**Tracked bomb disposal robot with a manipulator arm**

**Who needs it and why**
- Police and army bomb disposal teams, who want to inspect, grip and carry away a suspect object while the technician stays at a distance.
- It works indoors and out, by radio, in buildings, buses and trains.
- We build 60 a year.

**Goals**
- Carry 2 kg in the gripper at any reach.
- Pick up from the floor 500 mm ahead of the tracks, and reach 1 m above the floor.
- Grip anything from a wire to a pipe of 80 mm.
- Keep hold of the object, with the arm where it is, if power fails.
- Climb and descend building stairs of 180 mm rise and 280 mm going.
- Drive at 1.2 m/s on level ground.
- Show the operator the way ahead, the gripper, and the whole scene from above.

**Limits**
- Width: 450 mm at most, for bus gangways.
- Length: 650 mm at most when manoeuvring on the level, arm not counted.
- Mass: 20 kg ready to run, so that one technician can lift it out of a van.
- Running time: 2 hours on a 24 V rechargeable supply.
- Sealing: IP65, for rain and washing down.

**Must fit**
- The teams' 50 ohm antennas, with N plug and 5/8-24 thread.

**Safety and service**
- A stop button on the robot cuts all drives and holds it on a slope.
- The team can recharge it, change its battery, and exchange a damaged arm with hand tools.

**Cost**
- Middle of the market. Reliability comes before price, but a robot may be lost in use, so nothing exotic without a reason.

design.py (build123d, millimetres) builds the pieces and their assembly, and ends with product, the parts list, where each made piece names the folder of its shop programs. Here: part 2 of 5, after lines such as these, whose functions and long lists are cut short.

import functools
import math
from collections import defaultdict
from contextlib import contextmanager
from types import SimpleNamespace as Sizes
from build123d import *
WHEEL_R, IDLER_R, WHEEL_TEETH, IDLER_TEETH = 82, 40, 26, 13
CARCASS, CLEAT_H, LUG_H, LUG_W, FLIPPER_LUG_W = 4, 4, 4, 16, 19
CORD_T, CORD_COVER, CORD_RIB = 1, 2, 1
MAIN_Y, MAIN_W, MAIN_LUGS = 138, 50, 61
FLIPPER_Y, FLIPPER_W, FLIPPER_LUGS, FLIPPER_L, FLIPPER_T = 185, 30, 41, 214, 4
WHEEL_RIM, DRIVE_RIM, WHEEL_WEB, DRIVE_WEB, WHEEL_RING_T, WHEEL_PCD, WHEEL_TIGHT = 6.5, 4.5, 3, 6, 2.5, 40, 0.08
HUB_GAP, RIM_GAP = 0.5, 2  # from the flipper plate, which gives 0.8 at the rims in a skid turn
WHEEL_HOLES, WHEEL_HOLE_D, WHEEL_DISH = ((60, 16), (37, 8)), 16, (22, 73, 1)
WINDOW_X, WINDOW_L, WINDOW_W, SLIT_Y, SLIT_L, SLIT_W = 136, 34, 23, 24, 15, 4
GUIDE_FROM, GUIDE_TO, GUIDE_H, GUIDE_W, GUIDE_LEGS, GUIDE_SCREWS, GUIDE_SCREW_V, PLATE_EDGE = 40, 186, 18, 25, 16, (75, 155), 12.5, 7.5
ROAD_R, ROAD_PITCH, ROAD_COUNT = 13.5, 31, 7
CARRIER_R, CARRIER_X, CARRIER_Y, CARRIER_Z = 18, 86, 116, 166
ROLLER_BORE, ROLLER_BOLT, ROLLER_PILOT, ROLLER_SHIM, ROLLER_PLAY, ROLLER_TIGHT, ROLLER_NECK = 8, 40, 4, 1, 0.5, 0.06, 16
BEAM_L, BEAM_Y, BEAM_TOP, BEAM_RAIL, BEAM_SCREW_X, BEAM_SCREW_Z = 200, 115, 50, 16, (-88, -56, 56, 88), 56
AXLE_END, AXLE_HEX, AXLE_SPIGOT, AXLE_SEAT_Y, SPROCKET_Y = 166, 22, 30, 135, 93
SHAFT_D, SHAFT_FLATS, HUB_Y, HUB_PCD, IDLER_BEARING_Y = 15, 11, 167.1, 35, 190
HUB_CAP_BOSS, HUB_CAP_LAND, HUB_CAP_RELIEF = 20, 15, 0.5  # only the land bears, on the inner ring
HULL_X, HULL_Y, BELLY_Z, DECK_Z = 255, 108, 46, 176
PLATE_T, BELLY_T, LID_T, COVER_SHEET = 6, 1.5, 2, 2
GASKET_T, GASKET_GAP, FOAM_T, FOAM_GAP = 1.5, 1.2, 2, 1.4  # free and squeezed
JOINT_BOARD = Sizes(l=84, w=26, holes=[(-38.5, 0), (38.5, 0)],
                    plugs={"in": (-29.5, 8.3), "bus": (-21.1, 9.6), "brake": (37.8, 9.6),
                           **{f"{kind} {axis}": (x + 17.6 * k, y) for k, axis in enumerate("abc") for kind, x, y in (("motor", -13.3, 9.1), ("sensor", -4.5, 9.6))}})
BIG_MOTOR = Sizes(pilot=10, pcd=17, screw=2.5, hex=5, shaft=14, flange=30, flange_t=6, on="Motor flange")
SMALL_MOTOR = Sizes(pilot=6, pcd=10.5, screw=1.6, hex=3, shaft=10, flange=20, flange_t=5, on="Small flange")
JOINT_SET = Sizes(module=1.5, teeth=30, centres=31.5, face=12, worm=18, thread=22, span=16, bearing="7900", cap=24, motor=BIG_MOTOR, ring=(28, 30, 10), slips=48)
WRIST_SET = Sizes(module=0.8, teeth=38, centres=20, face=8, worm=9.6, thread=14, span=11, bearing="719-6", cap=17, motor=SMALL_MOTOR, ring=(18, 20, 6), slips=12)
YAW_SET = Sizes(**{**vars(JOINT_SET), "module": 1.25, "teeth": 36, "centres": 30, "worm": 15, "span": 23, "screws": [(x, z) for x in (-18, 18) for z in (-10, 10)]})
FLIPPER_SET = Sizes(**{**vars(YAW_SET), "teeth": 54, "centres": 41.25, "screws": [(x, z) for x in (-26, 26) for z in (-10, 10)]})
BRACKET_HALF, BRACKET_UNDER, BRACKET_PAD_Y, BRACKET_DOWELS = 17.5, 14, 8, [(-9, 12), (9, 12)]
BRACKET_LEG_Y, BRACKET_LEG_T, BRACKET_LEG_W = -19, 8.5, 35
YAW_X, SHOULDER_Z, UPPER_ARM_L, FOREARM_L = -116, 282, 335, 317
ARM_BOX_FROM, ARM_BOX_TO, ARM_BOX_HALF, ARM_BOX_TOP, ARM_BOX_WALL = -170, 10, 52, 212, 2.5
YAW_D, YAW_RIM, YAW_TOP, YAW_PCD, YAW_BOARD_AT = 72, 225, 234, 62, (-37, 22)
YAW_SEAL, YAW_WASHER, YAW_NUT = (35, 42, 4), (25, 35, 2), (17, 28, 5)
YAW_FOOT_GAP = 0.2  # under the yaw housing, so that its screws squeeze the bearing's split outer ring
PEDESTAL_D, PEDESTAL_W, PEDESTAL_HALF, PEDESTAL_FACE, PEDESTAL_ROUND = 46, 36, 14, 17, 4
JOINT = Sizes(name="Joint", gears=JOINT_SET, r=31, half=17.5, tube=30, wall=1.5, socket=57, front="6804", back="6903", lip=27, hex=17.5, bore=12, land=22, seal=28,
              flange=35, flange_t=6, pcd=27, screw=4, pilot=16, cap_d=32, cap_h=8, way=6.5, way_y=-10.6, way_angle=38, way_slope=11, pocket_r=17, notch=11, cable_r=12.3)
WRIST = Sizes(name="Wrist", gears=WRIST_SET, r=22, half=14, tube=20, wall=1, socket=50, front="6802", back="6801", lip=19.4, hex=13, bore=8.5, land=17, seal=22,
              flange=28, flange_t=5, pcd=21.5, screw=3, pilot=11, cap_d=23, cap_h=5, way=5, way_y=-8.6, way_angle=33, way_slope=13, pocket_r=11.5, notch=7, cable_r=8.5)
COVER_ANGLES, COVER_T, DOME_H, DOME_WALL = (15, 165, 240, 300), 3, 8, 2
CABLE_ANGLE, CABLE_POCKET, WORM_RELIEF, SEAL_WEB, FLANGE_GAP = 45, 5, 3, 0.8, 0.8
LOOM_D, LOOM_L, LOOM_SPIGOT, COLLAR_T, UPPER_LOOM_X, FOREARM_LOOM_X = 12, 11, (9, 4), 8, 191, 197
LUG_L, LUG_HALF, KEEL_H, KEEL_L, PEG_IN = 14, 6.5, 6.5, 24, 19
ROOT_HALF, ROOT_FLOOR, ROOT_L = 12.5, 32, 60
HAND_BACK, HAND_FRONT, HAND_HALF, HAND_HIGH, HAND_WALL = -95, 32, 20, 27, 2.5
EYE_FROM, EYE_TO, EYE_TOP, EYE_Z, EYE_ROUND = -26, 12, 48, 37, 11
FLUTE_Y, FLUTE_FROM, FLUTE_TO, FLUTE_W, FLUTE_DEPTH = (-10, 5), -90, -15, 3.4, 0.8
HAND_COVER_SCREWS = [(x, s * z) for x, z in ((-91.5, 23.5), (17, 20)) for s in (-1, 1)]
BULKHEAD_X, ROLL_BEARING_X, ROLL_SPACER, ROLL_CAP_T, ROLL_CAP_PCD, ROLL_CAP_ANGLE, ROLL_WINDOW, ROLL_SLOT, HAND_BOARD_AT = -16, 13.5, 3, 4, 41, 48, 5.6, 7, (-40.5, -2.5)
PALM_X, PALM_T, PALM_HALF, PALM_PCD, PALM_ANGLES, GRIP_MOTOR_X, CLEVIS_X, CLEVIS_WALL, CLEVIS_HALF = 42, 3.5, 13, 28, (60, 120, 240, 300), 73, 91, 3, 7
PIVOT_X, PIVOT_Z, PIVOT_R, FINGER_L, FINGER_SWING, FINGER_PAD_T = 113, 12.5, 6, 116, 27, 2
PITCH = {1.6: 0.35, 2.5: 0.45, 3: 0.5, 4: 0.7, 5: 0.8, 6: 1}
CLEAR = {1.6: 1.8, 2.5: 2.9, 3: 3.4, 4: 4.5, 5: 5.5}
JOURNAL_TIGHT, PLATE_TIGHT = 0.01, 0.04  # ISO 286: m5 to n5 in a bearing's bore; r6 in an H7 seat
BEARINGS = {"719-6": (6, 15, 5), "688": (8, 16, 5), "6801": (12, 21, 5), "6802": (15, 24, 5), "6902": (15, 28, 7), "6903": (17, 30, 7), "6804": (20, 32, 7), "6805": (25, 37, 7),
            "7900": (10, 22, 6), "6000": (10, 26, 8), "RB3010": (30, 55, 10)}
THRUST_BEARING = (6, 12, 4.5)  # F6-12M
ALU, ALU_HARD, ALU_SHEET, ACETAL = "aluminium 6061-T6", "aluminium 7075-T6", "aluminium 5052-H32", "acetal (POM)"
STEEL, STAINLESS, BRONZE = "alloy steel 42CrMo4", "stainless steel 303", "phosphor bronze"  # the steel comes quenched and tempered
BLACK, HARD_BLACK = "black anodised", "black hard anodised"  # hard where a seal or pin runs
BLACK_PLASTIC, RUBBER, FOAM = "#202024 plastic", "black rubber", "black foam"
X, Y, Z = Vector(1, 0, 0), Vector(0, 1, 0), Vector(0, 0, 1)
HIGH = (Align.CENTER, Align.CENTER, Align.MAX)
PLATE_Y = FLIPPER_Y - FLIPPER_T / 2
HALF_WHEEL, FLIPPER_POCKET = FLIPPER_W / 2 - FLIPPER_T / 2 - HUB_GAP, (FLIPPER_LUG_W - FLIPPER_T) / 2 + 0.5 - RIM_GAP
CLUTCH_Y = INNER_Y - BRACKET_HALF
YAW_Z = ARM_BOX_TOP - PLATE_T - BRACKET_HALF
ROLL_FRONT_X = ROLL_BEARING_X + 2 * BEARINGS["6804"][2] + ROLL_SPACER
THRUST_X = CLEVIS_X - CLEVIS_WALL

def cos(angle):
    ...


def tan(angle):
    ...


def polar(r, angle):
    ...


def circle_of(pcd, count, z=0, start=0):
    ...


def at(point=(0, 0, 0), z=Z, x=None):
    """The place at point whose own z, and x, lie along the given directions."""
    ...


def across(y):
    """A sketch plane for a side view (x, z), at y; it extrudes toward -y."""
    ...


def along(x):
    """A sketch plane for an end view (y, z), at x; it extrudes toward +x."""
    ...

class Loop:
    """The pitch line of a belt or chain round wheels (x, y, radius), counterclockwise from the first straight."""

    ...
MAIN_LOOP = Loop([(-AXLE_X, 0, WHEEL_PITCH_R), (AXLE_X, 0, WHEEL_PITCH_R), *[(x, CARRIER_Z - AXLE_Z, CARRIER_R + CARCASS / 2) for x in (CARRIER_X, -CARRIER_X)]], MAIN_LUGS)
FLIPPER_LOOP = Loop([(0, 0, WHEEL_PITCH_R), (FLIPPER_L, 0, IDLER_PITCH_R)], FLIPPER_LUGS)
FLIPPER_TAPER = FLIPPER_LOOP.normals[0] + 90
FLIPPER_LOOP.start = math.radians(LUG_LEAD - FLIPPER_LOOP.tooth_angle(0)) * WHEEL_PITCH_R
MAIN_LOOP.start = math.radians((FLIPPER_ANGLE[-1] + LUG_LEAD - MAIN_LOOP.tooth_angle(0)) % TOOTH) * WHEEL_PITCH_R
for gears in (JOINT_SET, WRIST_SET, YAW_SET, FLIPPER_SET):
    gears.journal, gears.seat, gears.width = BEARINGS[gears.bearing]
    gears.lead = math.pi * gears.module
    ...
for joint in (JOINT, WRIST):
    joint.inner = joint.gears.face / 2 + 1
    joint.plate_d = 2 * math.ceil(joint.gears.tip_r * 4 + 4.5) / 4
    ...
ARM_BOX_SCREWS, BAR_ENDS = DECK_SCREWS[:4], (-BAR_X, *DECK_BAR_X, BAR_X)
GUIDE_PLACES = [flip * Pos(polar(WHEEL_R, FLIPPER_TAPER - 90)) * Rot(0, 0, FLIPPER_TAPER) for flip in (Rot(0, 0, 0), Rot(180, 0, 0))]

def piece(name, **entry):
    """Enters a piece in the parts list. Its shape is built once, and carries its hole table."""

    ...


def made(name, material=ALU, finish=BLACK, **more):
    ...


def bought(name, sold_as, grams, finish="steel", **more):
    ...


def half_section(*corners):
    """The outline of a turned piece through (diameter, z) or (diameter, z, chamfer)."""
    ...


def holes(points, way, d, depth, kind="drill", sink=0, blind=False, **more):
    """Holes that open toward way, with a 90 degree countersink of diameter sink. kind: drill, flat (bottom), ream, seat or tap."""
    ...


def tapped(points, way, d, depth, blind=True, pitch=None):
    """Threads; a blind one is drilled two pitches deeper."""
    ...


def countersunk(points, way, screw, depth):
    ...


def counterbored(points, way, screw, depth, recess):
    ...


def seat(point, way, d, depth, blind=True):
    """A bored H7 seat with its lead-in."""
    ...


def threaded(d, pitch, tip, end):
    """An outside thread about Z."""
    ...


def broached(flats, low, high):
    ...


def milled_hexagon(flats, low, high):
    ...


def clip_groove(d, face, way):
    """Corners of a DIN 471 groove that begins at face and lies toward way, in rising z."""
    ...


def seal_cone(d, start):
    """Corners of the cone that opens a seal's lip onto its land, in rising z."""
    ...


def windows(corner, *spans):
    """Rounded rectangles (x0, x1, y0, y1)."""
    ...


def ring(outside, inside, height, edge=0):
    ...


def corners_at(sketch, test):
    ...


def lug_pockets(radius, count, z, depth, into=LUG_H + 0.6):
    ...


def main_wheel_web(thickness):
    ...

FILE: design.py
@made("Inner wheel", ACETAL, BLACK_PLASTIC)
def make_inner_wheel():
    """The inboard half of a main wheel, whose step guides the track's lugs; z = 0 is the track's middle."""
    d, rim, half = 2 * WHEEL_R, 2 * (WHEEL_R - WHEEL_RIM), MAIN_W / 2
    root, step = d - 2 * LUG_H - 1.2, LUG_W / 2 + 0.4
    with BuildPart() as wheel:
        revolve(half_section((AXLE_SPIGOT + 0.1, 0), (root, 0), (root, step), (d, step, 0.5), (d, half, 0.8), (d - 6, half), (d - 6, 13), (rim, 10), (rim, WHEEL_WEB), (AXLE_SPIGOT + 0.1, WHEEL_WEB, 0.4)), Axis.Z)
        main_wheel_web(WHEEL_WEB)
    return wheel.part


@made("Drive wheel", ACETAL, BLACK_PLASTIC)
def make_drive_wheel():
    """The outboard half of a main wheel, whose far rim is notched to drive the flipper's belt."""
    d, width, pockets = 2 * WHEEL_R, PLATE_Y - RIM_GAP - MAIN_Y, LUG_W / 2 + 0.4
    thick, thin = d - 2 * WHEEL_RIM, d - 2 * DRIVE_RIM
    with BuildPart() as wheel:
        revolve(half_section((AXLE_SPIGOT + 0.1, 0, 0.4), (d, 0), (d, width), (thin, width), (thin, pockets + 6), (thick, pockets + 2), (thick, DRIVE_WEB), (AXLE_SPIGOT + 0.1, DRIVE_WEB)), Axis.Z)
        lug_pockets(WHEEL_R, WHEEL_TEETH, 0, pockets)
        lug_pockets(WHEEL_R, WHEEL_TEETH, width - FLIPPER_POCKET, FLIPPER_POCKET, DRIVE_RIM + 3)
        main_wheel_web(DRIVE_WEB)
    return wheel.part


@made("Wheel ring", finish=BLACK)
def make_wheel_ring():
    with BuildPart() as clamp:
        with BuildSketch():
            Circle(25)
            Circle(AXLE_SPIGOT / 2 + 0.2, mode=Mode.SUBTRACT)
        extrude(amount=WHEEL_RING_T)
        holes(circle_of(WHEEL_PCD, 4, WHEEL_RING_T), Z, CLEAR[4], WHEEL_RING_T)
    return clamp.part


def flipper_wheel(radius, teeth, web):
    """A free wheel beside the flipper plate, on one 6000 bearing; z = 0 faces the plate."""
    floor, rim = IDLER_BEARING_Y - FLIPPER_Y - FLIPPER_T / 2 - HUB_GAP, RIM_GAP - HUB_GAP
    revolve(half_section((20, 0), (32, 0), (32, rim), (2 * radius, rim), (2 * radius, HALF_WHEEL, 1), (26 - WHEEL_TIGHT, HALF_WHEEL, 0.5), (26 - WHEEL_TIGHT, floor), (20, floor)), Axis.Z)
    with BuildSketch() as hollow:
        Circle(radius - WHEEL_RIM)
        Circle(19, mode=Mode.SUBTRACT)
    extrude(hollow.sketch, HALF_WHEEL - web, mode=Mode.SUBTRACT)
    lug_pockets(radius, teeth, rim, FLIPPER_POCKET)


@made("Outer wheel", ACETAL, BLACK_PLASTIC)
def make_outer_wheel():
    with BuildPart() as wheel:
        hub, rim, depth = WHEEL_DISH
        flipper_wheel(WHEEL_R, WHEEL_TEETH, WHEEL_WEB + depth)
        with BuildSketch(Plane.XY.offset(HALF_WHEEL)):
            Circle(rim)
            Circle(hub, mode=Mode.SUBTRACT)
        extrude(amount=-depth, mode=Mode.SUBTRACT)
        for radius, count in WHEEL_HOLES:
            holes(circle_of(2 * radius, count, HALF_WHEEL - depth, 180 / count), Z, WHEEL_HOLE_D, WHEEL_WEB)
    return wheel.part


@made("Idler", ACETAL, "#2a2c32 plastic")
def make_idler():
    with BuildPart() as wheel:
        flipper_wheel(IDLER_R, IDLER_TEETH, WHEEL_WEB)
    return wheel.part


def roller_bearings(floor):
    """The stations of the two bearings on a roller's axle, whose pilot has its floor at that station."""
    return floor + ROLLER_PILOT + ROLLER_SHIM, floor + ROLLER_BOLT - BEARINGS["688"][2]


def roller(radius, floor):
    """A spool that straddles the track's lugs, on two sealed 688 bearings; z = 0 is its inner face."""
    (start, second), (_, outside, width) = roller_bearings(floor), BEARINGS["688"]
    outer, left, right, far = (station - start for station in (MAIN_Y + 22, MAIN_Y - LUG_W / 2 - 2, MAIN_Y + LUG_W / 2 + 2, second))
    seat_d, bore = outside - ROLLER_TIGHT, ROLLER_NECK - 4
    with BuildPart() as spool:
        revolve(half_section((seat_d, 0, 0.3), (2 * radius, 0, 0.8), (2 * radius, left), (ROLLER_NECK, left), (ROLLER_NECK, right), (2 * radius, right), (2 * radius, outer, 0.8),
                             (20, outer, 0.8), (20, far + width), (seat_d, far + width, 0.3), (seat_d, far), (bore, far), (bore, width), (seat_d, width)), Axis.Z)
    return spool.part


def roller_axle():
    """Its head clamps the inner rings and their spacer, and shields the outer bearing's seal; z = 0 is its pilot's floor."""
    tip, relief, head, top = HULL_Y - BEAM_Y, ROLLER_PLAY - 2, ROLLER_BOLT + 0.5, ROLLER_BOLT + 4
    with BuildPart() as pin:
        revolve(half_section((0, tip), (6, tip, 0.6), (6, relief), (4.7, relief), (4.7, ROLLER_PLAY), (ROLLER_BORE - 0.01, ROLLER_PLAY, 0.3), (ROLLER_BORE - 0.01, ROLLER_BOLT), (10, ROLLER_BOLT), (10, head),
                             (17.5, head), (17.5, top, 0.5), (0, top)), Axis.Z)
        threaded(6, PITCH[6], tip, relief)
        holes([(0, 0, top)], Z, 5, 4, sink=6, blind=True)
        broached(5.05, top - 3, top)
    return pin.part


@made("Roller axle", ALU_HARD)
def make_roller_axle():
    return roller_axle()


piece("Carrier axle", folder="roller_axle", material=ALU_HARD, finish="aluminium")(roller_axle)


@made("Roller spacer", finish="aluminium")
def make_roller_spacer():
    near, far = roller_bearings(0)
    return ring(9.6, ROLLER_BORE + 0.1, far - near - BEARINGS["688"][2])


@made("Road wheel", ACETAL, "#2a2c32 plastic")
def make_road_wheel():
    return roller(ROAD_R, BEAM_Y)


@made("Carrier roller", ACETAL, "#2a2c32 plastic")
def make_carrier_roller():
    return roller(CARRIER_R, CARRIER_Y)


def cord_ply(loop, width):
    """Aramid cord, wound under tension on the pitch line, which carries the pull and sets the length. The rubber strikes through between its turns."""
    with BuildPart() as ply:
        with BuildSketch():
            add(loop.face(CORD_T / 2))
            add(loop.face(-CORD_T / 2), mode=Mode.SUBTRACT)
        extrude(amount=width / 2 - CORD_COVER, both=True)
    return ply.part


@bought("Main cord", "rubber-coated aramid belt cord 1 mm, 1 kN, 39 m for 31 turns", 62, "black fabric", material="fabric")
def make_main_cord():
    return cord_ply(MAIN_LOOP, MAIN_W)


@bought("Flipper cord", "rubber-coated aramid belt cord 1 mm, 1 kN, 15 m for 18 turns", 24, "black fabric", material="fabric")
def make_flipper_cord():
    return cord_ply(FLIPPER_LOOP, FLIPPER_W)


def track(loop, width, lug_width, cord):
    """A belt built on a toothed drum, with cleats outside and drive lugs along its middle. The drum's ribs, which carry the cord, leave a groove each side of every lug."""
    inner, outer = -CARCASS / 2, CARCASS / 2
    ribs = Loop(loop.wheels, 2 * loop.teeth, loop.start + loop.length / loop.teeth / 4)
    with BuildPart() as belt:
        with BuildSketch():
            add(loop.face(outer))
            with Locations(*loop.places()):
                Polygon((outer - 1, -4.5), (outer + CLEAT_H, -2.6), (outer + CLEAT_H, 2.6), (outer - 1, 4.5), align=None)
            add(loop.face(inner), mode=Mode.SUBTRACT)
        extrude(amount=width / 2, both=True)
        with BuildSketch():
            with Locations(*loop.places()):
                Polygon((inner - LUG_H, -2.4), (inner + 1, -4.2), (inner + 1, 4.2), (inner - LUG_H, 2.4), align=None)
        extrude(amount=lug_width / 2, both=True)
        with BuildSketch():
            with Locations(*ribs.places()):
                Rectangle(CARCASS + 1, CORD_RIB)
            add(loop.face(-CORD_T / 2), mode=Mode.INTERSECT)
        extrude(amount=width / 2, both=True, mode=Mode.SUBTRACT)
        add(cord, mode=Mode.SUBTRACT)
    return belt.part


@made("Main track", "rubber NR", RUBBER)
def make_main_track():
    return track(MAIN_LOOP, MAIN_W, LUG_W, make_main_cord())


@made("Flipper track", "rubber NR", RUBBER)
def make_flipper_track():
    return track(FLIPPER_LOOP, FLIPPER_W, FLIPPER_LUG_W, make_flipper_cord())


# ================================================================ Flippers


@made("Flipper shaft", ALU_HARD, HARD_BLACK)
def make_flipper_shaft():
    step, end = PLATE_Y + FLIPPER_T - 0.2, IDLER_BEARING_Y + 7.8
    with BuildPart() as shaft:
        half = [(SHAFT_D, step, 0.5), (10, step), (10, end, 0.4), (0, end)]
        revolve(half_section(*[(c[0], -c[1], *c[2:]) for c in reversed(half)], *half), Axis.Z)
        with Locations(*[(0, s * (SHAFT_FLATS / 2 + 2), e * (HUB_Y + step + 0.1) / 2) for s in (-1, 1) for e in (-1, 1)]):
            Box(SHAFT_D, 4, step + 0.1 - HUB_Y, mode=Mode.SUBTRACT)
        with BuildSketch(across(SHAFT_D / 2)):  # DIN 6885 keyway 5 x 25
            with Locations((0, CLUTCH_Y - 2.5)):
                SlotOverall(25, 5, rotation=90)
        extrude(amount=3, mode=Mode.SUBTRACT)
        for e in (-1, 1):
            tapped([(0, 0, e * end)], Z * e, 5, 11)
    return shaft.part


@made("Flipper hub", ALU_HARD)
def make_flipper_hub():
    length = PLATE_Y - HUB_Y
    with BuildPart() as hub:
        revolve(half_section((SHAFT_FLATS, -length, 1), (AXLE_SPIGOT - 1, -length, 0.5), (AXLE_SPIGOT - 1, -5), (45, -5, 0.5), (45, 0), (22, 0), (22, FLIPPER_T, 0.4), (SHAFT_FLATS, FLIPPER_T)), Axis.Z)
        with BuildSketch(Plane.XY.offset(-length)):
            Rectangle(SHAFT_D + 0.04, SHAFT_FLATS + 0.04)
        extrude(amount=length + FLIPPER_T, mode=Mode.SUBTRACT)
        tapped(circle_of(HUB_PCD, 4, 0, 45), Z, 4, 5, blind=False)
    return hub.part


@made("Flipper plate")
def make_flipper_plate():
    """The idler's axle is clamped in a slot, which sets the belt's tension."""
    edge = [(GUIDE_PLACES[0] * Pos(u, PLATE_EDGE)).position for u in (GUIDE_FROM + 8, FLIPPER_L * cos(FLIPPER_TAPER))]
    hub = polar(28, -130)
    with BuildPart() as plate:
        with BuildSketch() as outline:
            with BuildLine():
                for s in (-1, 1):
                    Polyline(*[(p.X, s * p.Y) for p in (hub, *edge)])
                ThreePointArc(hub, (-28, 0), (hub.X, -hub.Y))
                ThreePointArc(edge[1], (FLIPPER_L + IDLER_R - PLATE_EDGE, 0), (edge[1].X, -edge[1].Y))
            make_face()
            fillet(corners_at(outline, lambda x, y: abs(x - edge[0].X) < 0.01), 12)
            with Locations((WINDOW_X, 0)):
                RectangleRounded(WINDOW_L, WINDOW_W, 3, mode=Mode.SUBTRACT)
            with Locations(*[(WINDOW_X, s * SLIT_Y) for s in (-1, 1)]):
                SlotOverall(SLIT_L, SLIT_W, rotation=90, mode=Mode.SUBTRACT)
            with Locations((52, 0)):
                RectangleRounded(40, 64, 14, mode=Mode.SUBTRACT)
            with Locations((FLIPPER_L, 0)):
                SlotCenterToCenter(4, 10.2, mode=Mode.SUBTRACT)
                with PolarLocations(20, 6, 30):
                    Circle(7, mode=Mode.SUBTRACT)
            Circle(11.1, mode=Mode.SUBTRACT)
        extrude(amount=FLIPPER_T / 2, both=True)
        countersunk(circle_of(HUB_PCD, 4, FLIPPER_T / 2, 45), Z, 4, FLIPPER_T)
        holes([(place * Pos(u, GUIDE_SCREW_V)).position + Z * FLIPPER_T / 2 for place in GUIDE_PLACES for u in GUIDE_SCREWS], Z, 3.2, FLIPPER_T)
    return plate.part


@made("Belt guide", ACETAL, "#2a2c32 plastic")
def make_belt_guide():
    """Sits astride the plate's edge; y = 0 is the belt's inner face."""
    with BuildPart() as guide:
        with BuildSketch() as side:
            Polygon((GUIDE_FROM, 0.4), (GUIDE_TO, 0.4), (GUIDE_TO, GUIDE_H), (GUIDE_FROM, GUIDE_H), align=None)
            for u, radius in ((0, WHEEL_R), (FLIPPER_L * cos(FLIPPER_TAPER), IDLER_R)):
                with Locations((u, radius)):
                    Circle(radius + 3, mode=Mode.SUBTRACT)
            fillet(side.vertices(), 1.5)
        extrude(amount=GUIDE_W / 2, both=True)
        with BuildSketch(along(0)):
            Rectangle(2 * LUG_H + 1, FLIPPER_LUG_W + 1)
            with Locations((PLATE_EDGE + GUIDE_H / 2, 0)):
                Rectangle(GUIDE_H, FLIPPER_T + 0.2)
                with Locations(*[(0, s * (GUIDE_LEGS + GUIDE_W) / 2) for s in (-1, 1)]):
                    Rectangle(GUIDE_H, GUIDE_W)
        extrude(amount=FLIPPER_L, mode=Mode.SUBTRACT)
        holes([(u, GUIDE_SCREW_V, GUIDE_LEGS / 2) for u in GUIDE_SCREWS], Z, 2.4, GUIDE_LEGS)
        holes([(u, GUIDE_SCREW_V, GUIDE_LEGS / 2) for u in GUIDE_SCREWS], Z, 3.2, GUIDE_LEGS / 2)
    return guide.part


@made("Idler axle", ALU_HARD, "aluminium")
def make_idler_axle():
    half = IDLER_BEARING_Y + BEARINGS["6000"][2] - FLIPPER_Y
    with BuildPart() as pin:
        revolve(half_section((0, -half - 2), (15, -half - 2, 0.5), (15, -half), (10, -half), (10, half - 0.3, 0.4), (0, half - 0.3)), Axis.Z)
        tapped([(0, 0, half - 0.3)], Z, 5, 11)
    return pin.part


@made("Spacer ring", finish="aluminium")
def make_spacer_ring():
    return ring(15, 10.1, IDLER_BEARING_Y - FLIPPER_Y - FLIPPER_T / 2)


@made("Hub cap", finish="aluminium")
def make_hub_cap():
    with BuildPart() as cap:
        revolve(half_section((5.5, 0), (HUB_CAP_LAND, 0), (HUB_CAP_LAND, HUB_CAP_RELIEF), (HUB_CAP_BOSS, HUB_CAP_RELIEF), (HUB_CAP_BOSS, 2.3), (33, 2.3), (33, 4, 1), (14, 4), (14, 2), (5.5, 2)), Axis.Z)
    return cap.part


# ================================================================ Worm drives


def worm_blank(g):
    root, end = g.worm - 2.5 * g.module - 0.1, g.stack + 2
    tip, half, journal = g.worm + 2 * g.module, g.thread / 2, g.journal + JOURNAL_TIGHT
    with BuildPart() as blank:
        revolve(half_section((0, -g.stack + 0.3), (journal, -g.stack + 0.3, 0.3), (journal, -g.span), (root, -g.span), (root, -half), (tip, -half), (tip, half), (root, half),
                             (root, g.span), (journal, g.span), (journal, end, 0.3), (0, end)), Axis.Z)
    return blank.part


def worm(g):
    """One right-hand start, hardened and polished; the groove's middle lies on +x at z = 0. The gearmotor's hexagon enters the upper end."""
    root, tip, end = g.worm / 2 - 1.25 * g.module, g.worm / 2 + g.module + 0.2, g.stack + 2
    low, high = (g.groove / 2 + (r - root) * tan(20) for r in (root, tip))
    socket = g.motor.shaft - g.motor.flange_t - 0.5
    with BuildPart() as screw:
        add(worm_blank(g))
        with BuildSketch(Plane.XZ) as groove:
            Polygon((root, -low), (tip, -high), (tip, high), (root, low), align=None)
        turn = sweep(groove.sketch, Edge.make_helix(g.lead, g.lead, g.worm / 2), is_frenet=True, mode=Mode.PRIVATE)
        turns = math.ceil(g.thread / 2 / g.lead + 0.5)
        for k in range(-turns, turns):
            add(Pos(0, 0, k * g.lead) * turn, mode=Mode.SUBTRACT)
        holes([(0, 0, end)], Z, g.motor.hex, socket + 2, sink=1.2 * g.motor.hex, blind=True)
        broached(g.motor.hex + 0.02, end - socket, end)
    return screw.part


def tooth_gap(g, z):
    """What a hob of the worm's size leaves in the wheel's plane z, about +x."""
    pitch_r = g.worm / 2
    deepest, outermost = math.sqrt((pitch_r + 1.25 * g.module) ** 2 - z**2), pitch_r - 1.5 * g.module

    def cut(share, side):
        """A point of the hob's flank, rolled to where it touches the wheel."""
        u = deepest + share * (outermost - deepest)
        r = math.hypot(u, z)
        t = side * ((g.lead / 2 + g.backlash) / 2 - (r - pitch_r) * tan(20)) + g.module / 2 * math.atan2(z, u)
        touch = (u - pitch_r) / (side * tan(20) * u / r + g.module / 2 * z / r**2) if share else 0
        return Vector(g.centres - u, touch).rotate(Axis.Z, math.degrees((t - touch) / (g.centres - pitch_r)))

    flanks = [[cut(share, side) for share in (0, 0.2, 0.4, 0.7, 1)] for side in (-1, 1)]
    with BuildSketch(Plane.XY.offset(z)) as gap:
        with BuildLine():
            for flank in flanks:
                Spline(*flank)
            for k in (0, -1):
                Line(flanks[0][k], flanks[1][k])
        make_face()
    return gap.sketch


def worm_wheel(g):
    """A throated wheel, whose teeth wrap the worm and touch it along lines; at z = 0 a tooth points along +x."""
    with BuildSketch(Plane.XZ) as section:
        Rectangle(g.tip_r, g.face, align=(Align.MIN, Align.CENTER))
        with Locations((g.centres, 0)):
            Circle(g.worm / 2 - g.module, mode=Mode.SUBTRACT)
    revolve(section.sketch, Axis.Z)
    gap = loft([tooth_gap(g, (g.face / 2 + 0.1) * k / 2) for k in range(-2, 3)], mode=Mode.PRIVATE)
    with PolarLocations(0, g.teeth, 180 / g.teeth):
        add(gap, mode=Mode.SUBTRACT)


def slipping_wheel(g):
    """Its plain bore sits on a tolerance ring, between the hub's flange and a washer; a load from outside turns it there before the teeth suffer."""
    _, bore, width = g.ring
    half = [(bore, width / 2 - 0.05, 0.5), (bore + 3, width / 2 - 0.05), (bore + 3, g.face), (0, g.face)]
    with BuildPart() as wheel:
        worm_wheel(g)
        revolve(half_section(*[(c[0], -c[1], *c[2:]) for c in reversed(half)], *half), Axis.Z, mode=Mode.SUBTRACT)
    return wheel.part


def hub_blank(g, flats, nose):
    (d, bore, width), (nose_d, top) = g.ring, nose
    lead_in, flange = (flats / cos(30) - flats) / 2 + 0.2, bore + 2.9
    with BuildPart() as blank:
        revolve(half_section((flats, -width / 2), (d, -width / 2, 0.4), (d, width / 2), (flange, width / 2), (flange, g.face / 2 + 0.4), (nose_d, g.face / 2 + 0.4), (nose_d, top), (flats, top, lead_in)), Axis.Z)
    return blank.part


def slip_hub(g, flats, nose):
    """The shaft's hexagon enters by the nose, through a lead-in."""
    with BuildPart() as hub:
        add(hub_blank(g, flats, nose))
        broached(flats + 0.04, -g.ring[2] / 2, nose[1])
    return hub.part


def bronze_wheel(name, g, bore, grams):
    return bought(name, f"throated worm wheel DIN 3975, CuSn12Ni, module {g.module}, {g.teeth} teeth, for a worm of {g.worm}, {bore}", grams, "bronze", material=BRONZE)


JOINT_HUB, WRIST_HUB, YAW_HUB, CLUTCH_BORE = (23.5, JOINT.inner), (17.8, WRIST.inner), (28.5, ARM_BOX_TOP - YAW_WASHER[2] - YAW_Z), 28.05


@made("Hull worm", STEEL, "polished steel")
def make_hull_worm():
    return worm(YAW_SET)


@made("Joint worm", STEEL, "polished steel")
def make_joint_worm():
    return worm(JOINT_SET)


@made("Wrist worm", STEEL, "polished steel")
def make_wrist_worm():
    return worm(WRIST_SET)


# Flank pressure to DIN 3996 at the rated torques: shoulder 470, wrist 400, flippers 370, elbow 330 and yaw 320 MPa; CuSn12Ni bears 520 on a hardened worm.
@bronze_wheel("Flipper wheel", FLIPPER_SET, "bore 28", 280)
def make_flipper_wheel():
    half = FLIPPER_SET.face / 2
    with BuildPart() as wheel:
        worm_wheel(FLIPPER_SET)
        Cylinder(CLUTCH_BORE / 2, FLIPPER_SET.face, mode=Mode.SUBTRACT)
        for s in (-1, 1):
            revolve(half_section((49, s * half), (58, s * half), (58, s * 2.5), (49, s * 2.5)), Axis.Z, mode=Mode.SUBTRACT)
    return wheel.part


# Where the rings slip, the teeth's roots carry 68 (shoulder, elbow), 71 (wrist) and 82 MPa (yaw) of shear; CuSn12Ni bears 100.
@bronze_wheel("Yaw wheel", YAW_SET, f"bore {YAW_SET.ring[1]}", 98)
def make_yaw_wheel():
    return slipping_wheel(YAW_SET)


@bronze_wheel("Joint wheel", JOINT_SET, f"bore {JOINT_SET.ring[1]}", 97)
def make_joint_wheel():
    return slipping_wheel(JOINT_SET)


@bronze_wheel("Wrist wheel", WRIST_SET, f"bore {WRIST_SET.ring[1]}", 30)
def make_wrist_wheel():
    return slipping_wheel(WRIST_SET)


@made("Yaw hub", STEEL, "blackened steel")
def make_yaw_hub():
    return slip_hub(YAW_SET, AXLE_HEX, YAW_HUB)


@made("Joint hub", STEEL, "blackened steel")
def make_joint_hub():
    return slip_hub(JOINT_SET, JOINT.hex, JOINT_HUB)


@made("Wrist hub", STEEL, "blackened steel")
def make_wrist_hub():
    return slip_hub(WRIST_SET, WRIST.hex, WRIST_HUB)


def worm_bore(g, z, half, socket_end):
    """The worm's seats along X, the cap's thread, and the socket of the motor's flange with its cross screw."""
    seat((g.mouth, 0, z), -X, g.seat, g.stack - g.mouth)
    tapped([(g.mouth, 0, z)], -X, g.cap, 5.5, pitch=1)
    holes([(socket_end, 0, z)], X, g.seat - 3.5, socket_end - g.stack, "milled")
    seat((socket_end, 0, z), X, g.motor.flange, socket_end - g.floor)
    countersunk([(g.floor + g.motor.flange_t / 2, -half, z)], -Y, 3, half - g.motor.flange / 2 + 0.5)


def bracket_block(g):
    """Carries a worm along X; its face at +y is dowelled and screwed to a wall."""
    end = g.motor_x + 2
    with BuildSketch(across(BRACKET_HALF)) as side:
        Polygon((g.mouth, -BRACKET_UNDER), (g.span + 2, -BRACKET_UNDER), (g.stack, -BRACKET_HALF), (end, -BRACKET_HALF), (end, BRACKET_HALF), (g.mouth, BRACKET_HALF), align=None)
        fillet(corners_at(side, lambda x, z: abs(x - g.span - 2) < 0.01), 6.5)
    extrude(side.sketch, 2 * BRACKET_HALF)
    extrude(across(BRACKET_PAD_Y) * windows(6.5, (2 * g.mouth, g.stack, BRACKET_UNDER - 0.5, 2 * BRACKET_HALF)), 2 * BRACKET_HALF, mode=Mode.SUBTRACT)
    worm_bore(g, 0, BRACKET_HALF, end)
    tapped([(x, BRACKET_HALF, z) for x, z in g.screws], Y, 4, 7.1)
    holes([(x, BRACKET_HALF, z) for x, z in BRACKET_DOWELS], Y, 3, 6.5, "ream", sink=3.6, blind=True)


@made("Worm bracket", finish="aluminium")
def make_worm_bracket():
    """Carries the turret's worm."""
    with BuildPart() as bracket:
        bracket_block(YAW_SET)
        with BuildSketch(Plane.XY.offset(-BRACKET_HALF)):
            RectangleRounded(2 * YAW_SET.span + 1, YAW_SET.face + 2.5, 3.2)
        extrude(amount=BRACKET_HALF - 7, mode=Mode.SUBTRACT)
    return bracket.part


@made("Flipper bracket", finish="aluminium")
def make_flipper_bracket():
    """Its leg holds the flipper shaft in a 6902 bearing beside the wheel, so that one piece sets the mesh and takes the tooth force. It slides over the wheel along the shaft."""
    g, (_, outside, width) = FLIPPER_SET, BEARINGS["6902"]
    with BuildPart() as bracket:
        bracket_block(g)
        with BuildSketch(across(BRACKET_LEG_Y)):
            with Locations((0, -g.centres)):
                Circle(BRACKET_LEG_W / 2)
                Rectangle(BRACKET_LEG_W, g.centres, align=(Align.CENTER, Align.MIN))
        extrude(amount=BRACKET_LEG_T)
        with Locations((0, BRACKET_LEG_Y, 0)):
            Box(BRACKET_LEG_W, -BRACKET_LEG_Y - BRACKET_HALF, BRACKET_UNDER, align=(Align.CENTER, Align.MIN, Align.MAX))
        with BuildSketch(across(BRACKET_HALF)):
            with Locations((0, -g.centres)):
                Circle(g.tip_r + 1)
        extrude(amount=BRACKET_HALF + g.face / 2 + 1.5, mode=Mode.SUBTRACT)
        seat((0, BRACKET_LEG_Y, -g.centres), Y, outside, width)
        holes([(0, BRACKET_LEG_Y, -g.centres)], Y, outside - 3, BRACKET_LEG_T, "milled")
    return bracket.part


def worm_cap(j):
    """Screws against the worm's outer bearing, by two pin holes; z = 0 is the housing's end."""
    g, gap = j.gears, 0.2
    with BuildPart() as cap:
        revolve(half_section((0, -5), (g.cap, -5, 0.7), (g.cap, -1.3), (g.cap - 1.5, -1.3), (g.cap - 1.5, gap), (j.cap_d, gap), (j.cap_d, j.cap_h), (0, j.cap_h)), Axis.Z)
        fillet(cap.faces().sort_by(Axis.Z)[-1].edges(), j.cap_h - 1.5)
        threaded(g.cap, 1, -5, -1.3)
        holes([(0, 0, -5)], -Z, g.seat - 4, j.cap_h, "flat", blind=True)
        holes(circle_of(j.cap_d / 2 - 3, 2, j.cap_h), Z, 2.5, 3, blind=True)
    return cap.part


@made("Joint cap")
def make_joint_cap():
    return worm_cap(JOINT)


@made("Wrist cap")
def make_wrist_cap():
    return worm_cap(WRIST)


def motor_flange_holes(m):
    """The gearmotor bears on z = 0; the cross screw enters along x."""
    counterbored(circle_of(m.pcd, 2, m.flange_t, 90), Z, m.screw, m.flange_t, m.flange_t / 2)
    tapped([(m.flange / 2, 0, m.flange_t / 2)], X, 3, (m.flange - m.pilot) / 2 + 0.4, blind=False)


def motor_flange(j):
    """Its notch takes the arm's cables."""
    m = j.gears.motor
    with BuildPart() as flange:
        revolve(half_section((m.pilot + 0.05, 0), (m.flange - 0.04, 0, 0.3), (m.flange - 0.04, m.flange_t, 0.3), (m.pilot + 0.05, m.flange_t)), Axis.Z)
        with BuildSketch():
            with PolarLocations(m.flange / 2, 1, CABLE_ANGLE - 90):
                RectangleRounded(m.flange - 2 * j.cable_r + 3.4, j.notch, 1.6)
        extrude(amount=m.flange_t, mode=Mode.SUBTRACT)
        motor_flange_holes(m)
    return flange.part


@made("Motor flange", finish="aluminium")
def make_motor_flange():
    return motor_flange(JOINT)


@made("Small flange", finish="aluminium")
def make_small_flange():
    return motor_flange(WRIST)


# ================================================================ Arm


YAW_SCREWS, YAW_DOWELS = circle_of(YAW_PCD, 8, start=22.5), circle_of(YAW_PCD, 2)

@made("Arm box")
def make_arm_box():
    """Open below, and bolted through the lid to two deck bars; z = 0 is the deck."""
    top, middle, length = ARM_BOX_TOP - DECK_Z, (ARM_BOX_FROM + ARM_BOX_TO) / 2 - YAW_X, ARM_BOX_TO - ARM_BOX_FROM
    corners = [(x - YAW_X, y) for x, y in ARM_BOX_SCREWS]
    with BuildPart() as box:
        with BuildSketch():
            with Locations((middle, 0)):
                RectangleRounded(length, 2 * ARM_BOX_HALF, 5)
        extrude(amount=top)
        fillet(box.faces().sort_by(Axis.Z)[-1].edges(), 2)
        with BuildSketch():
            with Locations((middle, 0)):
                Rectangle(length - 2 * ARM_BOX_WALL, 2 * (ARM_BOX_HALF - ARM_BOX_WALL))
            with Locations(*[(x + math.copysign(10, x), y + math.copysign(10, y)) for x, y in corners]):
                RectangleRounded(29, 29, 4.5, mode=Mode.SUBTRACT)
            for amount in (-5.2, 5.2):
                offset(amount=amount)
        extrude(amount=top - PLATE_T, mode=Mode.SUBTRACT)
        with BuildSketch():
            with Locations((YAW_BOARD_AT[0] - YAW_X, 0)):
                RectangleRounded(JOINT_BOARD.l + 3, 80, 8.5)
        extrude(amount=top - ARM_BOX_WALL, mode=Mode.SUBTRACT)
        holes([(0, 0, top)], Z, 43, YAW_WASHER[2] + 0.5, "milled")
        holes([(0, 0, top)], Z, YAW_HUB[0] + 0.7, PLATE_T, "milled")  # centres the wheel for the pedestal
        tapped([p + Z * top for p in YAW_SCREWS], Z, 3, PLATE_T, blind=False)
        countersunk([(x, -YAW_SET.centres - z, top) for x, z in YAW_SET.screws], Z, 4, PLATE_T)
        holes([p + Z * top for p in YAW_DOWELS] + [(x, -YAW_SET.centres - z, top) for x, z in BRACKET_DOWELS], Z, 3, PLATE_T, "ream")
        countersunk([(YAW_BOARD_AT[0] - YAW_X + x, YAW_BOARD_AT[1], top) for x, _ in JOINT_BOARD.holes], Z, 3, ARM_BOX_WALL)
        counterbored([(x, y, top) for x, y in corners], Z, 4, top, 4)
    return box.part


@made("Yaw housing")
def make_yaw_housing():
    """Clamps the crossed roller bearing's outer ring to the arm box, which lies at z = 0. The bearing bears 170 N m of tilt; the arm gives 39 at most."""
    rim, height, (_, bore, width), (land, seal, _) = YAW_RIM - ARM_BOX_TOP, YAW_TOP - ARM_BOX_TOP, BEARINGS["RB3010"], YAW_SEAL
    with BuildPart() as housing:
        revolve(half_section((bore, YAW_FOOT_GAP, 0.4), (YAW_D, YAW_FOOT_GAP), (YAW_D - 2, rim, 0.8), (PEDESTAL_D, rim), (PEDESTAL_D, height, 0.5), (land + 2, height), (land + 2, height - 1), (seal, height - 1), (seal, width, 0.4), (bore, width)), Axis.Z)
        counterbored([p + Z * rim for p in YAW_SCREWS], Z, 3, rim, 2.5)
        holes([p + Z * YAW_FOOT_GAP for p in YAW_DOWELS], -Z, 3, 4.5, "ream", sink=3.6, blind=True)
    return housing.part


def flange_holes(j, y, way, depth, recess):
    """What takes a joint's output flange at y: four screws from the far side, and a dowel on the axis's -x side."""
    far = Vector(0, y, 0) - way * depth
    points = [far + Vector(p.X, 0, p.Y) for p in circle_of(j.pcd, 4, start=45)]
    counterbored(points, -way, j.screw, depth, recess) if recess else holes(points, way * -1, CLEAR[j.screw], depth)
    holes([(-j.pcd / 2, y, 0)], way, j.screw, min(depth, 8), "ream", blind=depth > 8)


POST_ROUND_L, POST_RUN_OUT = 22, 16


def rounding_path(r):
    """Over the post's top and down both its edges, at r from the axis; it runs out above the foot."""
    centre = Vector(PEDESTAL_W / 2 + POST_RUN_OUT, -POST_ROUND_L)
    with BuildLine() as path:
        CenterArc(centre, centre.X - r, 180, 45)
        Line((r, centre.Y), (r, 0))
        mirror(about=Plane.YZ)
        CenterArc((0, 0), r, 0, 180)
    return path.wire()


@made("Pedestal", finish=HARD_BLACK)
def make_pedestal():
    """Turret shaft and shoulder post in one; z = 0 is the shoulder's axis, and the cables run up its bore."""
    journal, _, width = BEARINGS["RB3010"]
    foot, bearing, wheel = (z - SHOULDER_Z for z in (YAW_TOP + 0.5, ARM_BOX_TOP + 0.2, YAW_Z - YAW_SET.face / 2))
    thread, shoulder, end = YAW_NUT[0], ARM_BOX_TOP + width - SHOULDER_Z, wheel - 9
    with BuildPart() as post:
        revolve(half_section((0, end), (15, end, 0.4), (15, wheel - 6), (thread, wheel - 6, 0.6), (thread, wheel - 0.7), (thread - 1.5, wheel - 0.7), (thread - 1.5, wheel + 1.4), (25, wheel + 1.4, 1), (25, bearing),
                             (journal, bearing, 0.4), (journal, shoulder), (YAW_SEAL[0], shoulder, 0.5), (YAW_SEAL[0], foot), (PEDESTAL_D, foot), (PEDESTAL_D, foot + 2.5), (0, foot + 2.5)), Axis.Z)
        threaded(thread, 1, wheel - 6, wheel - 0.7)
        milled_hexagon(AXLE_HEX, wheel + 1.4, bearing)
        with BuildSketch(across(PEDESTAL_FACE)):
            Circle(PEDESTAL_W / 2)
        extrude(amount=PEDESTAL_FACE + PEDESTAL_HALF)
        with BuildSketch(across(PEDESTAL_HALF)):
            Rectangle(PEDESTAL_W, -foot - 1, align=(Align.CENTER, Align.MAX))
        extrude(amount=2 * PEDESTAL_HALF)
        with BuildSketch(Plane.XY.offset(-POST_ROUND_L)) as corner:
            with Locations((PEDESTAL_W / 2 - PEDESTAL_ROUND, PEDESTAL_ROUND - PEDESTAL_HALF)):
                Rectangle(PEDESTAL_ROUND + 1, PEDESTAL_ROUND + 1, align=(Align.MIN, Align.MAX))
                Circle(PEDESTAL_ROUND, mode=Mode.SUBTRACT)
        sweep(corner.sketch, across(-PEDESTAL_HALF) * rounding_path(PEDESTAL_W / 2), mode=Mode.SUBTRACT)
        holes([(0, 0, end)], -Z, JOINT.bore, 3 - end, sink=JOINT.bore + 0.8, blind=True)
        seat((0, PEDESTAL_FACE, 0), Y, JOINT.pilot, PEDESTAL_FACE + 6)
        flange_holes(JOINT, PEDESTAL_FACE, Y, PEDESTAL_FACE + PEDESTAL_HALF, 6.5)
    return post.part


def tube_socket(z, half, start, end):
    """A barrel along X with a keel below: the clamp screw squeezes its slit end, and a set screw behind the slit pegs the tube."""
    screw_z = z - half - 2
    with BuildSketch(along(start)) as section:
        with Locations((0, z)):
            Circle(half)
            Rectangle(2 * LUG_HALF, half + KEEL_H, align=(Align.CENTER, Align.MAX))
        fillet(corners_at(section, lambda u, v: abs(abs(u) - LUG_HALF) < 0.01 and v > screw_z - 4), 5.2)
        fillet(corners_at(section, lambda u, v: v < screw_z - 4), 2)
    extrude(section.sketch, end - start)
    if end - KEEL_L - start > 6:
        with BuildSketch(across(half)) as relief:
            with Locations(((start + end - KEEL_L) / 2, z - half - 10)):
                RectangleRounded(end - KEEL_L - start, 20, 2.7)
        extrude(relief.sketch, 2 * half, mode=Mode.SUBTRACT)
    tapped([(end - PEG_IN, 0, z - half - KEEL_H)], -Z, 4, KEEL_H + 5, blind=False)
    with Locations((end, 0, z)):
        Box(LUG_L, 2.6, half + 7, align=(Align.MAX, Align.CENTER, Align.MAX), mode=Mode.SUBTRACT)
    holes([(end - LUG_L / 2, -half, screw_z)], -Y, 6, half - LUG_HALF + 1, "flat", blind=True)
    holes([(end - LUG_L / 2, 1 - LUG_HALF, screw_z)], -Y, CLEAR[3], LUG_HALF - 1)
    tapped([(end - LUG_L / 2, 1.3, screw_z)], -Y, 3, LUG_HALF + 1, blind=False)


def cover_screws(j):
    return [polar(j.cover_r, angle) for angle in COVER_ANGLES]


def cable_way(j):
    """The mouth of the drilled way that leads the cables past the gear chamber, from the bearing plate's rim to the motor flange's notch; z runs along it."""
    return Rot(0, -j.way_angle, 0) * at((j.plate_d / 2, j.way_y, 0), polar(1, j.way_slope), polar(1, j.way_slope + 90))


def housing(j):
    """A worm gearbox about Y with its tube along +x above the wheel; the output is at +y, the cover at -y."""
    g = j.gears
    with BuildPart() as case:
        with BuildSketch(along(g.mouth)):
            with Locations((0, g.centres)):
                Circle(j.half)
                Rectangle(2 * j.half, g.centres, align=(Align.CENTER, Align.MAX))
        extrude(amount=j.r - g.mouth)
        with BuildSketch(across(j.half)):
            Circle(j.r)
        extrude(amount=2 * j.half)
        if j.r > g.centres:
            with BuildSketch(along(-j.r)):
                with Locations((0, g.centres)):
                    Rectangle(2 * j.r, j.r, align=(Align.CENTER, Align.MIN))
                    Circle(j.half, mode=Mode.SUBTRACT)
            extrude(amount=2 * j.r, mode=Mode.SUBTRACT)
        tube_socket(g.centres, j.half, j.r, j.socket)
        worm_bore(g, g.centres, j.half, j.socket)
        mouth = (0, -j.half, 0)
        seat(mouth, -Y, j.plate_d, j.half - j.inner)
        holes([mouth], -Y, j.plate_d - 1.5, j.half + j.inner, "milled")
        seat((0, j.inner, 0), -Y, *BEARINGS[j.front][1:])
        holes([(0, j.inner, 0)], -Y, j.seal - 2.5, j.half - j.inner, "milled")
        seat((0, j.half, 0), Y, j.seal, j.half - j.seal_y)
        tapped([(p.X, -j.half, p.Y) for p in cover_screws(j)], -Y, 2.5, 6)
        way = Plane(cable_way(j)).offset(-1)
        holes([way.origin], -way.z_dir, j.way, round((g.floor - way.origin.X) / way.z_dir.X + j.way), blind=True)
    return case.part


def output_shaft(j):
    """Hollow for the cables and their plugs; z is the housing's y."""
    front, _, width = BEARINGS[j.front]
    back, end, flats = BEARINGS[j.back][0], j.back_face - 3.5, 0.2 - j.gears.ring[2] / 2
    with BuildPart() as shaft:
        revolve(half_section((j.bore, end, 0.5), (back, end, 0.3), *clip_groove(back, j.back_face, -1), (back, flats), (front, flats, 0.8), (front, j.inner + width), *seal_cone(j.land, j.inner + width),
                             (j.land, j.half + FLANGE_GAP), (j.flange, j.half + FLANGE_GAP, 0.3), (j.flange, j.out, 0.3), (j.pilot - 0.02, j.out), (j.pilot - 0.02, j.out + 2.5, 0.4), (j.bore, j.out + 2.5, 0.5)), Axis.Z)
        milled_hexagon(j.hex, flats, j.inner + 0.2)
        tapped(circle_of(j.pcd, 4, j.out, 45), Z, j.screw, j.flange_t, blind=False)
        holes([(-j.pcd / 2, 0, j.out)], Z, j.screw, j.flange_t, "ream")
    return shaft.part


def bearing_plate(j):
    """Shuts the gear chamber off from the cables, and holds the shaft's rear bearing behind a lip that clears the spread circlip; z = 0 lies on the housing's shoulder."""
    _, outside, width = BEARINGS[j.back]
    boss = [(outside + 5, PLATE_T), (outside + 5, width + 1)] if width + 1 > PLATE_T else []
    with BuildPart() as plate:
        revolve(half_section((outside, 0, 0.3), (j.plate_d + PLATE_TIGHT, 0, 0.3), (j.plate_d + PLATE_TIGHT, PLATE_T), *boss, (j.lip, width + 1), (j.lip, width), (outside, width)), Axis.Z)
        with Locations((0, j.gears.centres - math.sqrt((j.gears.worm / 2 + j.gears.module) ** 2 - j.inner**2) - 1.5)):  # a step clears the worm
            Box(j.plate_d, j.plate_d, WORM_RELIEF, align=(Align.CENTER, Align.MIN, Align.MIN), mode=Mode.SUBTRACT)
        with BuildSketch(Plane.XY.offset(PLATE_T - CABLE_POCKET)):  # a blind pocket leads the cables to the housing's way
            with PolarLocations(j.plate_d / 2, 1, j.way_angle):
                SlotOverall(j.plate_d - 2 * j.pocket_r, j.way + 0.5)
        extrude(amount=width, mode=Mode.SUBTRACT)
    return plate.part


def joint_cover(j):
    """Its skirt holds the bearing plate down and carries the O-ring, and the cables turn under its dome; z = 0 lies on the housing."""
    d, dome, groove = j.plate_d - 0.05, 2 * j.cover_r - 5.4, -j.skirt / 2
    with BuildPart() as cover:
        revolve(half_section((0, DOME_H - DOME_WALL), (d - 5, DOME_H - DOME_WALL, 2.5), (d - 5, -j.skirt), (d, -j.skirt, 0.3), (d, groove - 0.65), (d - 1.5, groove - 0.65), (d - 1.5, groove + 0.65), (d, groove + 0.65), (d, 0),
                             (2 * j.r, 0), (2 * j.r, COVER_T, 0.4), (dome, COVER_T), (dome, DOME_H), (0, DOME_H)), Axis.Z)
        fillet(cover.faces().sort_by(Axis.Z)[-1].edges(), DOME_H - COVER_T - 0.5)
        holes([p + Z * COVER_T for p in cover_screws(j)], Z, 2.7, COVER_T)
    return cover.part


@made("Joint housing")
def make_joint_housing():
    return housing(JOINT)


@made("Joint shaft", STEEL, "blackened steel")
def make_joint_shaft():
    return output_shaft(JOINT)


@made("Joint plate", finish="aluminium")
def make_joint_plate():
    return bearing_plate(JOINT)


@made("Joint cover")
def make_joint_cover():
    return joint_cover(JOINT)


@made("Wrist housing")
def make_wrist_housing():
    return housing(WRIST)


@made("Wrist shaft", STEEL, "blackened steel")
def make_wrist_shaft():
    return output_shaft(WRIST)


@made("Wrist plate", finish="aluminium")
def make_wrist_plate():
    return bearing_plate(WRIST)


@made("Wrist cover")
def make_wrist_cover():
    return joint_cover(WRIST)


UPPER_TUBE_L, FOREARM_TUBE_L = UPPER_ARM_L - 2 * JOINT_SET.motor_x, FOREARM_L - ROOT_FLOOR - WRIST_SET.motor_x


def arm_tube(j, length, first_in, second_in):
    """Drawn tube, h11 outside, with a hole for the peg of each socket that it enters so far."""
    with BuildPart() as tube:
        add(ring(j.tube, j.tube - 2 * j.wall, length))
        holes([(j.tube / 2, 0, z) for z in (first_in - PEG_IN, length - second_in + PEG_IN)], X, 4.1, j.wall + 1)
    return tube.part


@made("Upper tube")
def make_upper_tube():
    depth = JOINT.socket - JOINT_SET.motor_x
    return arm_tube(JOINT, UPPER_TUBE_L, depth, depth)


@made("Forearm tube")
def make_forearm_tube():
    return arm_tube(WRIST, FOREARM_TUBE_L, ROOT_L - ROOT_FLOOR, WRIST.socket - WRIST_SET.motor_x)


def collar(j):
    """Keeps a loom's plug still in its tube."""
    return ring(j.tube - 2 * j.wall + 1, LOOM_D, COLLAR_T)


@made("Upper collar", "foam", FOAM)
def make_upper_collar():
    return collar(JOINT)


@made("Forearm collar", "foam", FOAM)
def make_forearm_collar():
    return collar(WRIST)


@made("Forearm root")
def make_forearm_root():
    """Takes the elbow's flange at -y, and the forearm's tube along +x."""
    r = JOINT.flange / 2 + 0.5
    with BuildPart() as root:
        with BuildSketch(across(ROOT_HALF)):
            Circle(r)
            with Locations((r / 2, 0)):
                Rectangle(r, 2 * r)
        extrude(amount=2 * ROOT_HALF)
        with BuildSketch(along(r)):
            Circle(ROOT_HALF)
        extrude(amount=1)
        tube_socket(0, ROOT_HALF, r, ROOT_L)
        seat((ROOT_L, 0, 0), X, WRIST.tube, ROOT_L - ROOT_FLOOR)
        holes([(ROOT_FLOOR, 0, 0)], X, JOINT.bore, ROOT_FLOOR, sink=JOINT.bore + 1, blind=True)
        seat((0, -ROOT_HALF, 0), -Y, JOINT.pilot, ROOT_HALF + 6)
        flange_holes(JOINT, -ROOT_HALF, -Y, 2 * ROOT_HALF, 5.5)
    return root.part


# ================================================================ Hand: x runs to the fingertips from the wrist's axis


def hand_outline(plane):
    with BuildSketch(plane) as outline:
        nose = [(HAND_FRONT - 12, -HAND_HIGH), (HAND_FRONT, 7 - HAND_HIGH), (HAND_FRONT, HAND_HIGH - 7), (HAND_FRONT - 12, HAND_HIGH)]
        Polygon((HAND_BACK, -HAND_HIGH), *nose, (EYE_TO, HAND_HIGH), (EYE_TO, EYE_TOP), (EYE_FROM, EYE_TOP), (EYE_FROM, HAND_HIGH), (HAND_BACK, HAND_HIGH), align=None)
        fillet(corners_at(outline, lambda x, z: (x, z) == (EYE_FROM, EYE_TOP)), EYE_ROUND)
        fillet(corners_at(outline, lambda x, z: x == HAND_BACK or (x, z) == (EYE_FROM, HAND_HIGH)), 3.2)
    return outline.sketch


HAND_RIM, HAND_FLOOR = HAND_HALF - COVER_SHEET, 3.5 - HAND_HALF
ROLL_CAP_SCREWS = circle_of(ROLL_CAP_PCD, 2, start=ROLL_CAP_ANGLE)


@made("Hand box")
def make_hand_box():
    """Holds the roll drive, a driver board and, in the boss on top, the wrist camera."""
    inner, back, front = HAND_HIGH - HAND_WALL, HAND_BACK + 3, ROLL_BEARING_X - 2
    with BuildPart() as box:
        extrude(hand_outline(across(HAND_RIM)), HAND_RIM + HAND_HALF)
        with BuildSketch(across(HAND_RIM)) as room:
            Polygon((back, -inner), (front, -inner), (front, inner), (EYE_TO - 7, inner), (EYE_TO - 7, EYE_TOP - HAND_WALL), (EYE_FROM + HAND_WALL, EYE_TOP - HAND_WALL), (EYE_FROM + HAND_WALL, inner), (back, inner), align=None)
            fillet(corners_at(room, lambda x, z: x == back), 10)
            fillet(corners_at(room, lambda x, z: EYE_FROM < x < 0 and z > HAND_HIGH), EYE_ROUND - HAND_WALL)
            fillet(corners_at(room, lambda x, z: x > 0 or x > EYE_FROM and z < HAND_HIGH), 3.2)
            with Locations((BULKHEAD_X + 2, 0)):
                Rectangle(4, 24.5, mode=Mode.SUBTRACT)
        extrude(amount=HAND_RIM - HAND_FLOOR, mode=Mode.SUBTRACT)
        with BuildSketch(Plane.XY.offset(-HAND_HIGH)):
            with Locations(*[((FLUTE_FROM + FLUTE_TO) / 2, y) for y in FLUTE_Y]):
                SlotOverall(FLUTE_TO - FLUTE_FROM, FLUTE_W)
        extrude(amount=FLUTE_DEPTH, mode=Mode.SUBTRACT)
        seat((HAND_FRONT, 0, 0), X, BEARINGS["6804"][1], HAND_FRONT - ROLL_BEARING_X)
        holes([(ROLL_BEARING_X, 0, 0)], X, 29, 2, "milled")
        holes([(BULKHEAD_X + 4, 0, 0)], X, BIG_MOTOR.pilot + 0.1, 4)
        with Locations((BULKHEAD_X, 0, 0)):  # the roll gearmotor's shaft comes in sideways
            Box(4, HAND_RIM, ROLL_SLOT, align=(Align.MIN, Align.MIN, Align.CENTER), mode=Mode.SUBTRACT)
        holes([(BULKHEAD_X + 4, 0, s * BIG_MOTOR.pcd / 2) for s in (-1, 1)], X, CLEAR[2.5], 4, jig=True)
        tapped([(HAND_FRONT, p.X, p.Y) for p in ROLL_CAP_SCREWS], X, 3, 7)
        tapped([(EYE_TO, 0, EYE_Z)], X, 16, 11, blind=False, pitch=1)
        seat((0, -HAND_HALF, 0), -Y, WRIST.pilot, HAND_FLOOR + HAND_HALF, blind=False)
        flange_holes(WRIST, -HAND_HALF, -Y, HAND_FLOOR + HAND_HALF, 0)
        tapped([(x, HAND_RIM, z) for x, z in HAND_COVER_SCREWS], Y, 2.5, 7)
        countersunk([(HAND_BOARD_AT[0] + x, HAND_BOARD_AT[1], -HAND_HIGH) for x, _ in JOINT_BOARD.holes], -Z, 3, HAND_WALL)
    return box.part


def hand_sheet(thickness):
    with BuildPart() as sheet:
        extrude(hand_outline(Plane.XY), thickness)
        holes([(x, z, thickness) for x, z in HAND_COVER_SCREWS], Z, 2.7, thickness)
    return sheet.part


@made("Hand cover")
def make_hand_cover():
    return hand_sheet(COVER_SHEET)


@made("Hand gasket", "foam", FOAM)
def make_hand_gasket():
    return hand_sheet(FOAM_T)


@made("Roll cap")
def make_roll_cap():
    """Its spigot clamps the roll bearings, and it holds their seal; z = 0 lies on the hand box."""
    spigot = HAND_FRONT - ROLL_FRONT_X
    with BuildPart() as cap:
        with BuildSketch():
            RectangleRounded(2 * HAND_RIM, 2 * (HAND_HIGH - 7), 4)
        extrude(amount=ROLL_CAP_T)
        Cylinder(BEARINGS["6804"][1] / 2 - 0.02, spigot, align=HIGH)
        seat((0, 0, ROLL_CAP_T), Z, JOINT.seal, 3)
        holes([(0, 0, ROLL_CAP_T)], Z, 25, ROLL_CAP_T + spigot, "milled")
        holes([p + Z * ROLL_CAP_T for p in ROLL_CAP_SCREWS], Z, CLEAR[3], ROLL_CAP_T)
    return cap.part


@made("Roll spacer", finish="aluminium")
def make_roll_spacer():
    return ring(31.9, 28, ROLL_SPACER)


@made("Roll spindle", ALU_HARD, HARD_BLACK)
def make_roll_spindle():
    """z is the hand's x. The grip's gearmotor reaches into it, and its leads leave by the window."""
    back, flange, journal, end = BULKHEAD_X + 5.5, PALM_X - PALM_T, BEARINGS["6804"][0], PALM_X + 1.5
    with BuildPart() as spindle:
        revolve(half_section((0, back), (11, back, 0.4), (11, 0), (journal, 0, 0.5), *clip_groove(journal, ROLL_BEARING_X, -1), (journal, ROLL_FRONT_X), (JOINT.land, ROLL_FRONT_X, 0.3), (JOINT.land, flange),
                             (PALM_PCD + 6, flange, 0.4), (PALM_PCD + 6, PALM_X), (SMALL_MOTOR.flange - 0.03, PALM_X), (SMALL_MOTOR.flange - 0.03, end, 0.3), (0, end)), Axis.Z)
        holes([(0, 0, end)], Z, MOTOR_D["Grip"] + 0.5, end - 2, "flat", blind=True)
        holes([(0, 0, back)], -Z, BIG_MOTOR.hex, 2 - back, sink=1.2 * BIG_MOTOR.hex)
        broached(BIG_MOTOR.hex + 0.02, back, back + 9)
        with BuildSketch(along(ROLL_WINDOW)):
            SlotOverall(16, 8, rotation=90)
        extrude(amount=journal / 2, mode=Mode.SUBTRACT)
        holes([polar(PALM_PCD / 2, angle) + Z * flange for angle in PALM_ANGLES], -Z, CLEAR[3], PALM_T)
    return spindle.part


@made("Gripper body")
def make_gripper_body():
    high = PIVOT_Z + PIVOT_R
    with BuildPart() as body:
        with BuildSketch(across(PALM_HALF)) as side:
            waist = [(PALM_X, high), (PALM_X + 22, high), (CLEVIS_X - 6, high - 4), (PIVOT_X - PIVOT_R, high), (PIVOT_X + PIVOT_R, high)]
            Polygon(*[(x, -z) for x, z in waist], *reversed(waist), align=None)
            fillet(corners_at(side, lambda x, z: x > PIVOT_X), PIVOT_R - 0.5)
            fillet(corners_at(side, lambda x, z: PALM_X < x < CLEVIS_X), 30)
        extrude(amount=2 * PALM_HALF)
        with Locations((CLEVIS_X, 0, 0)):
            Box(40, 2 * CLEVIS_HALF, 2 * high, align=(Align.MIN, Align.CENTER, Align.CENTER), mode=Mode.SUBTRACT)
        mouth = (PALM_X, 0, 0)
        seat(mouth, -X, SMALL_MOTOR.flange, GRIP_MOTOR_X + SMALL_MOTOR.flange_t - PALM_X)
        seat((GRIP_MOTOR_X + SMALL_MOTOR.flange_t, 0, 0), -X, THRUST_BEARING[1], THRUST_X - GRIP_MOTOR_X - SMALL_MOTOR.flange_t)
        holes([(THRUST_X, 0, 0)], -X, THRUST_BEARING[0] + 0.2, CLEVIS_WALL)
        holes([(THRUST_X, 0, 0)], -X, 7.6, 1.4, "flat", blind=True)  # for the screw's O-ring
        tapped([(PALM_X, p.X, p.Y) for p in (polar(PALM_PCD / 2, angle) for angle in PALM_ANGLES)], -X, 3, 7.5)
        countersunk([(GRIP_MOTOR_X + SMALL_MOTOR.flange_t / 2, -PALM_HALF, 0)], -Y, 3, 3.5)
        holes([(PIVOT_X, PALM_HALF, s * PIVOT_Z) for s in (-1, 1)], Y, 5, 2 * PALM_HALF, "ream")
    return body.part


NUT_SHUT = PIVOT_X - PIVOT_Z * tan(FINGER_SWING / 2)


@made("Grip screw", STAINLESS, "stainless steel")
def make_grip_screw():
    """Closing pulls its collar onto the thrust bearing; its plain shank runs in the O-ring."""
    back, bearing, neck, tip = GRIP_MOTOR_X + SMALL_MOTOR.flange_t + 0.15, THRUST_X - THRUST_BEARING[2], CLEVIS_X - 0.2, NUT_SHUT - 6
    with BuildPart() as screw:
        revolve(half_section((0, back), (10, back, 0.3), (10, bearing), (6, bearing), (6, neck, 0.5), (3.9, neck), (3.9, neck + 2), (5, neck + 2), (5, tip, 0.6), (0, tip)), Axis.Z)
        threaded(5, PITCH[5], tip, neck + 2)
        holes([(0, 0, back)], -Z, SMALL_MOTOR.hex, 7, sink=1.2 * SMALL_MOTOR.hex, blind=True)
        broached(SMALL_MOTOR.hex + 0.02, back, back + 5)
    return screw.part


@made("Grip nut", BRONZE, "bronze")
def make_grip_nut():
    """Slides in the body's fork; its pin, at x = 0, works both fingers."""
    back = CLEVIS_X + 1 - NUT_SHUT
    with BuildPart() as nut:
        with Locations((back, 0, 0)):
            Box(4.5 - back, 2 * CLEVIS_HALF - 0.1, 9, align=(Align.MIN, Align.CENTER, Align.CENTER))
        with BuildSketch():
            with Locations((4, 0)):
                RectangleRounded(23.2, 7.6, 2.6)
        extrude(amount=5, both=True, mode=Mode.SUBTRACT)
        tapped([(back, 0, 0)], -X, 5, -6.6 - back, blind=False)
        holes([(0, CLEVIS_HALF - 0.05, 0)], Y, 3.98, 2 * CLEVIS_HALF - 0.1, "ream")  # P7 for the m6 pin
    return nut.part
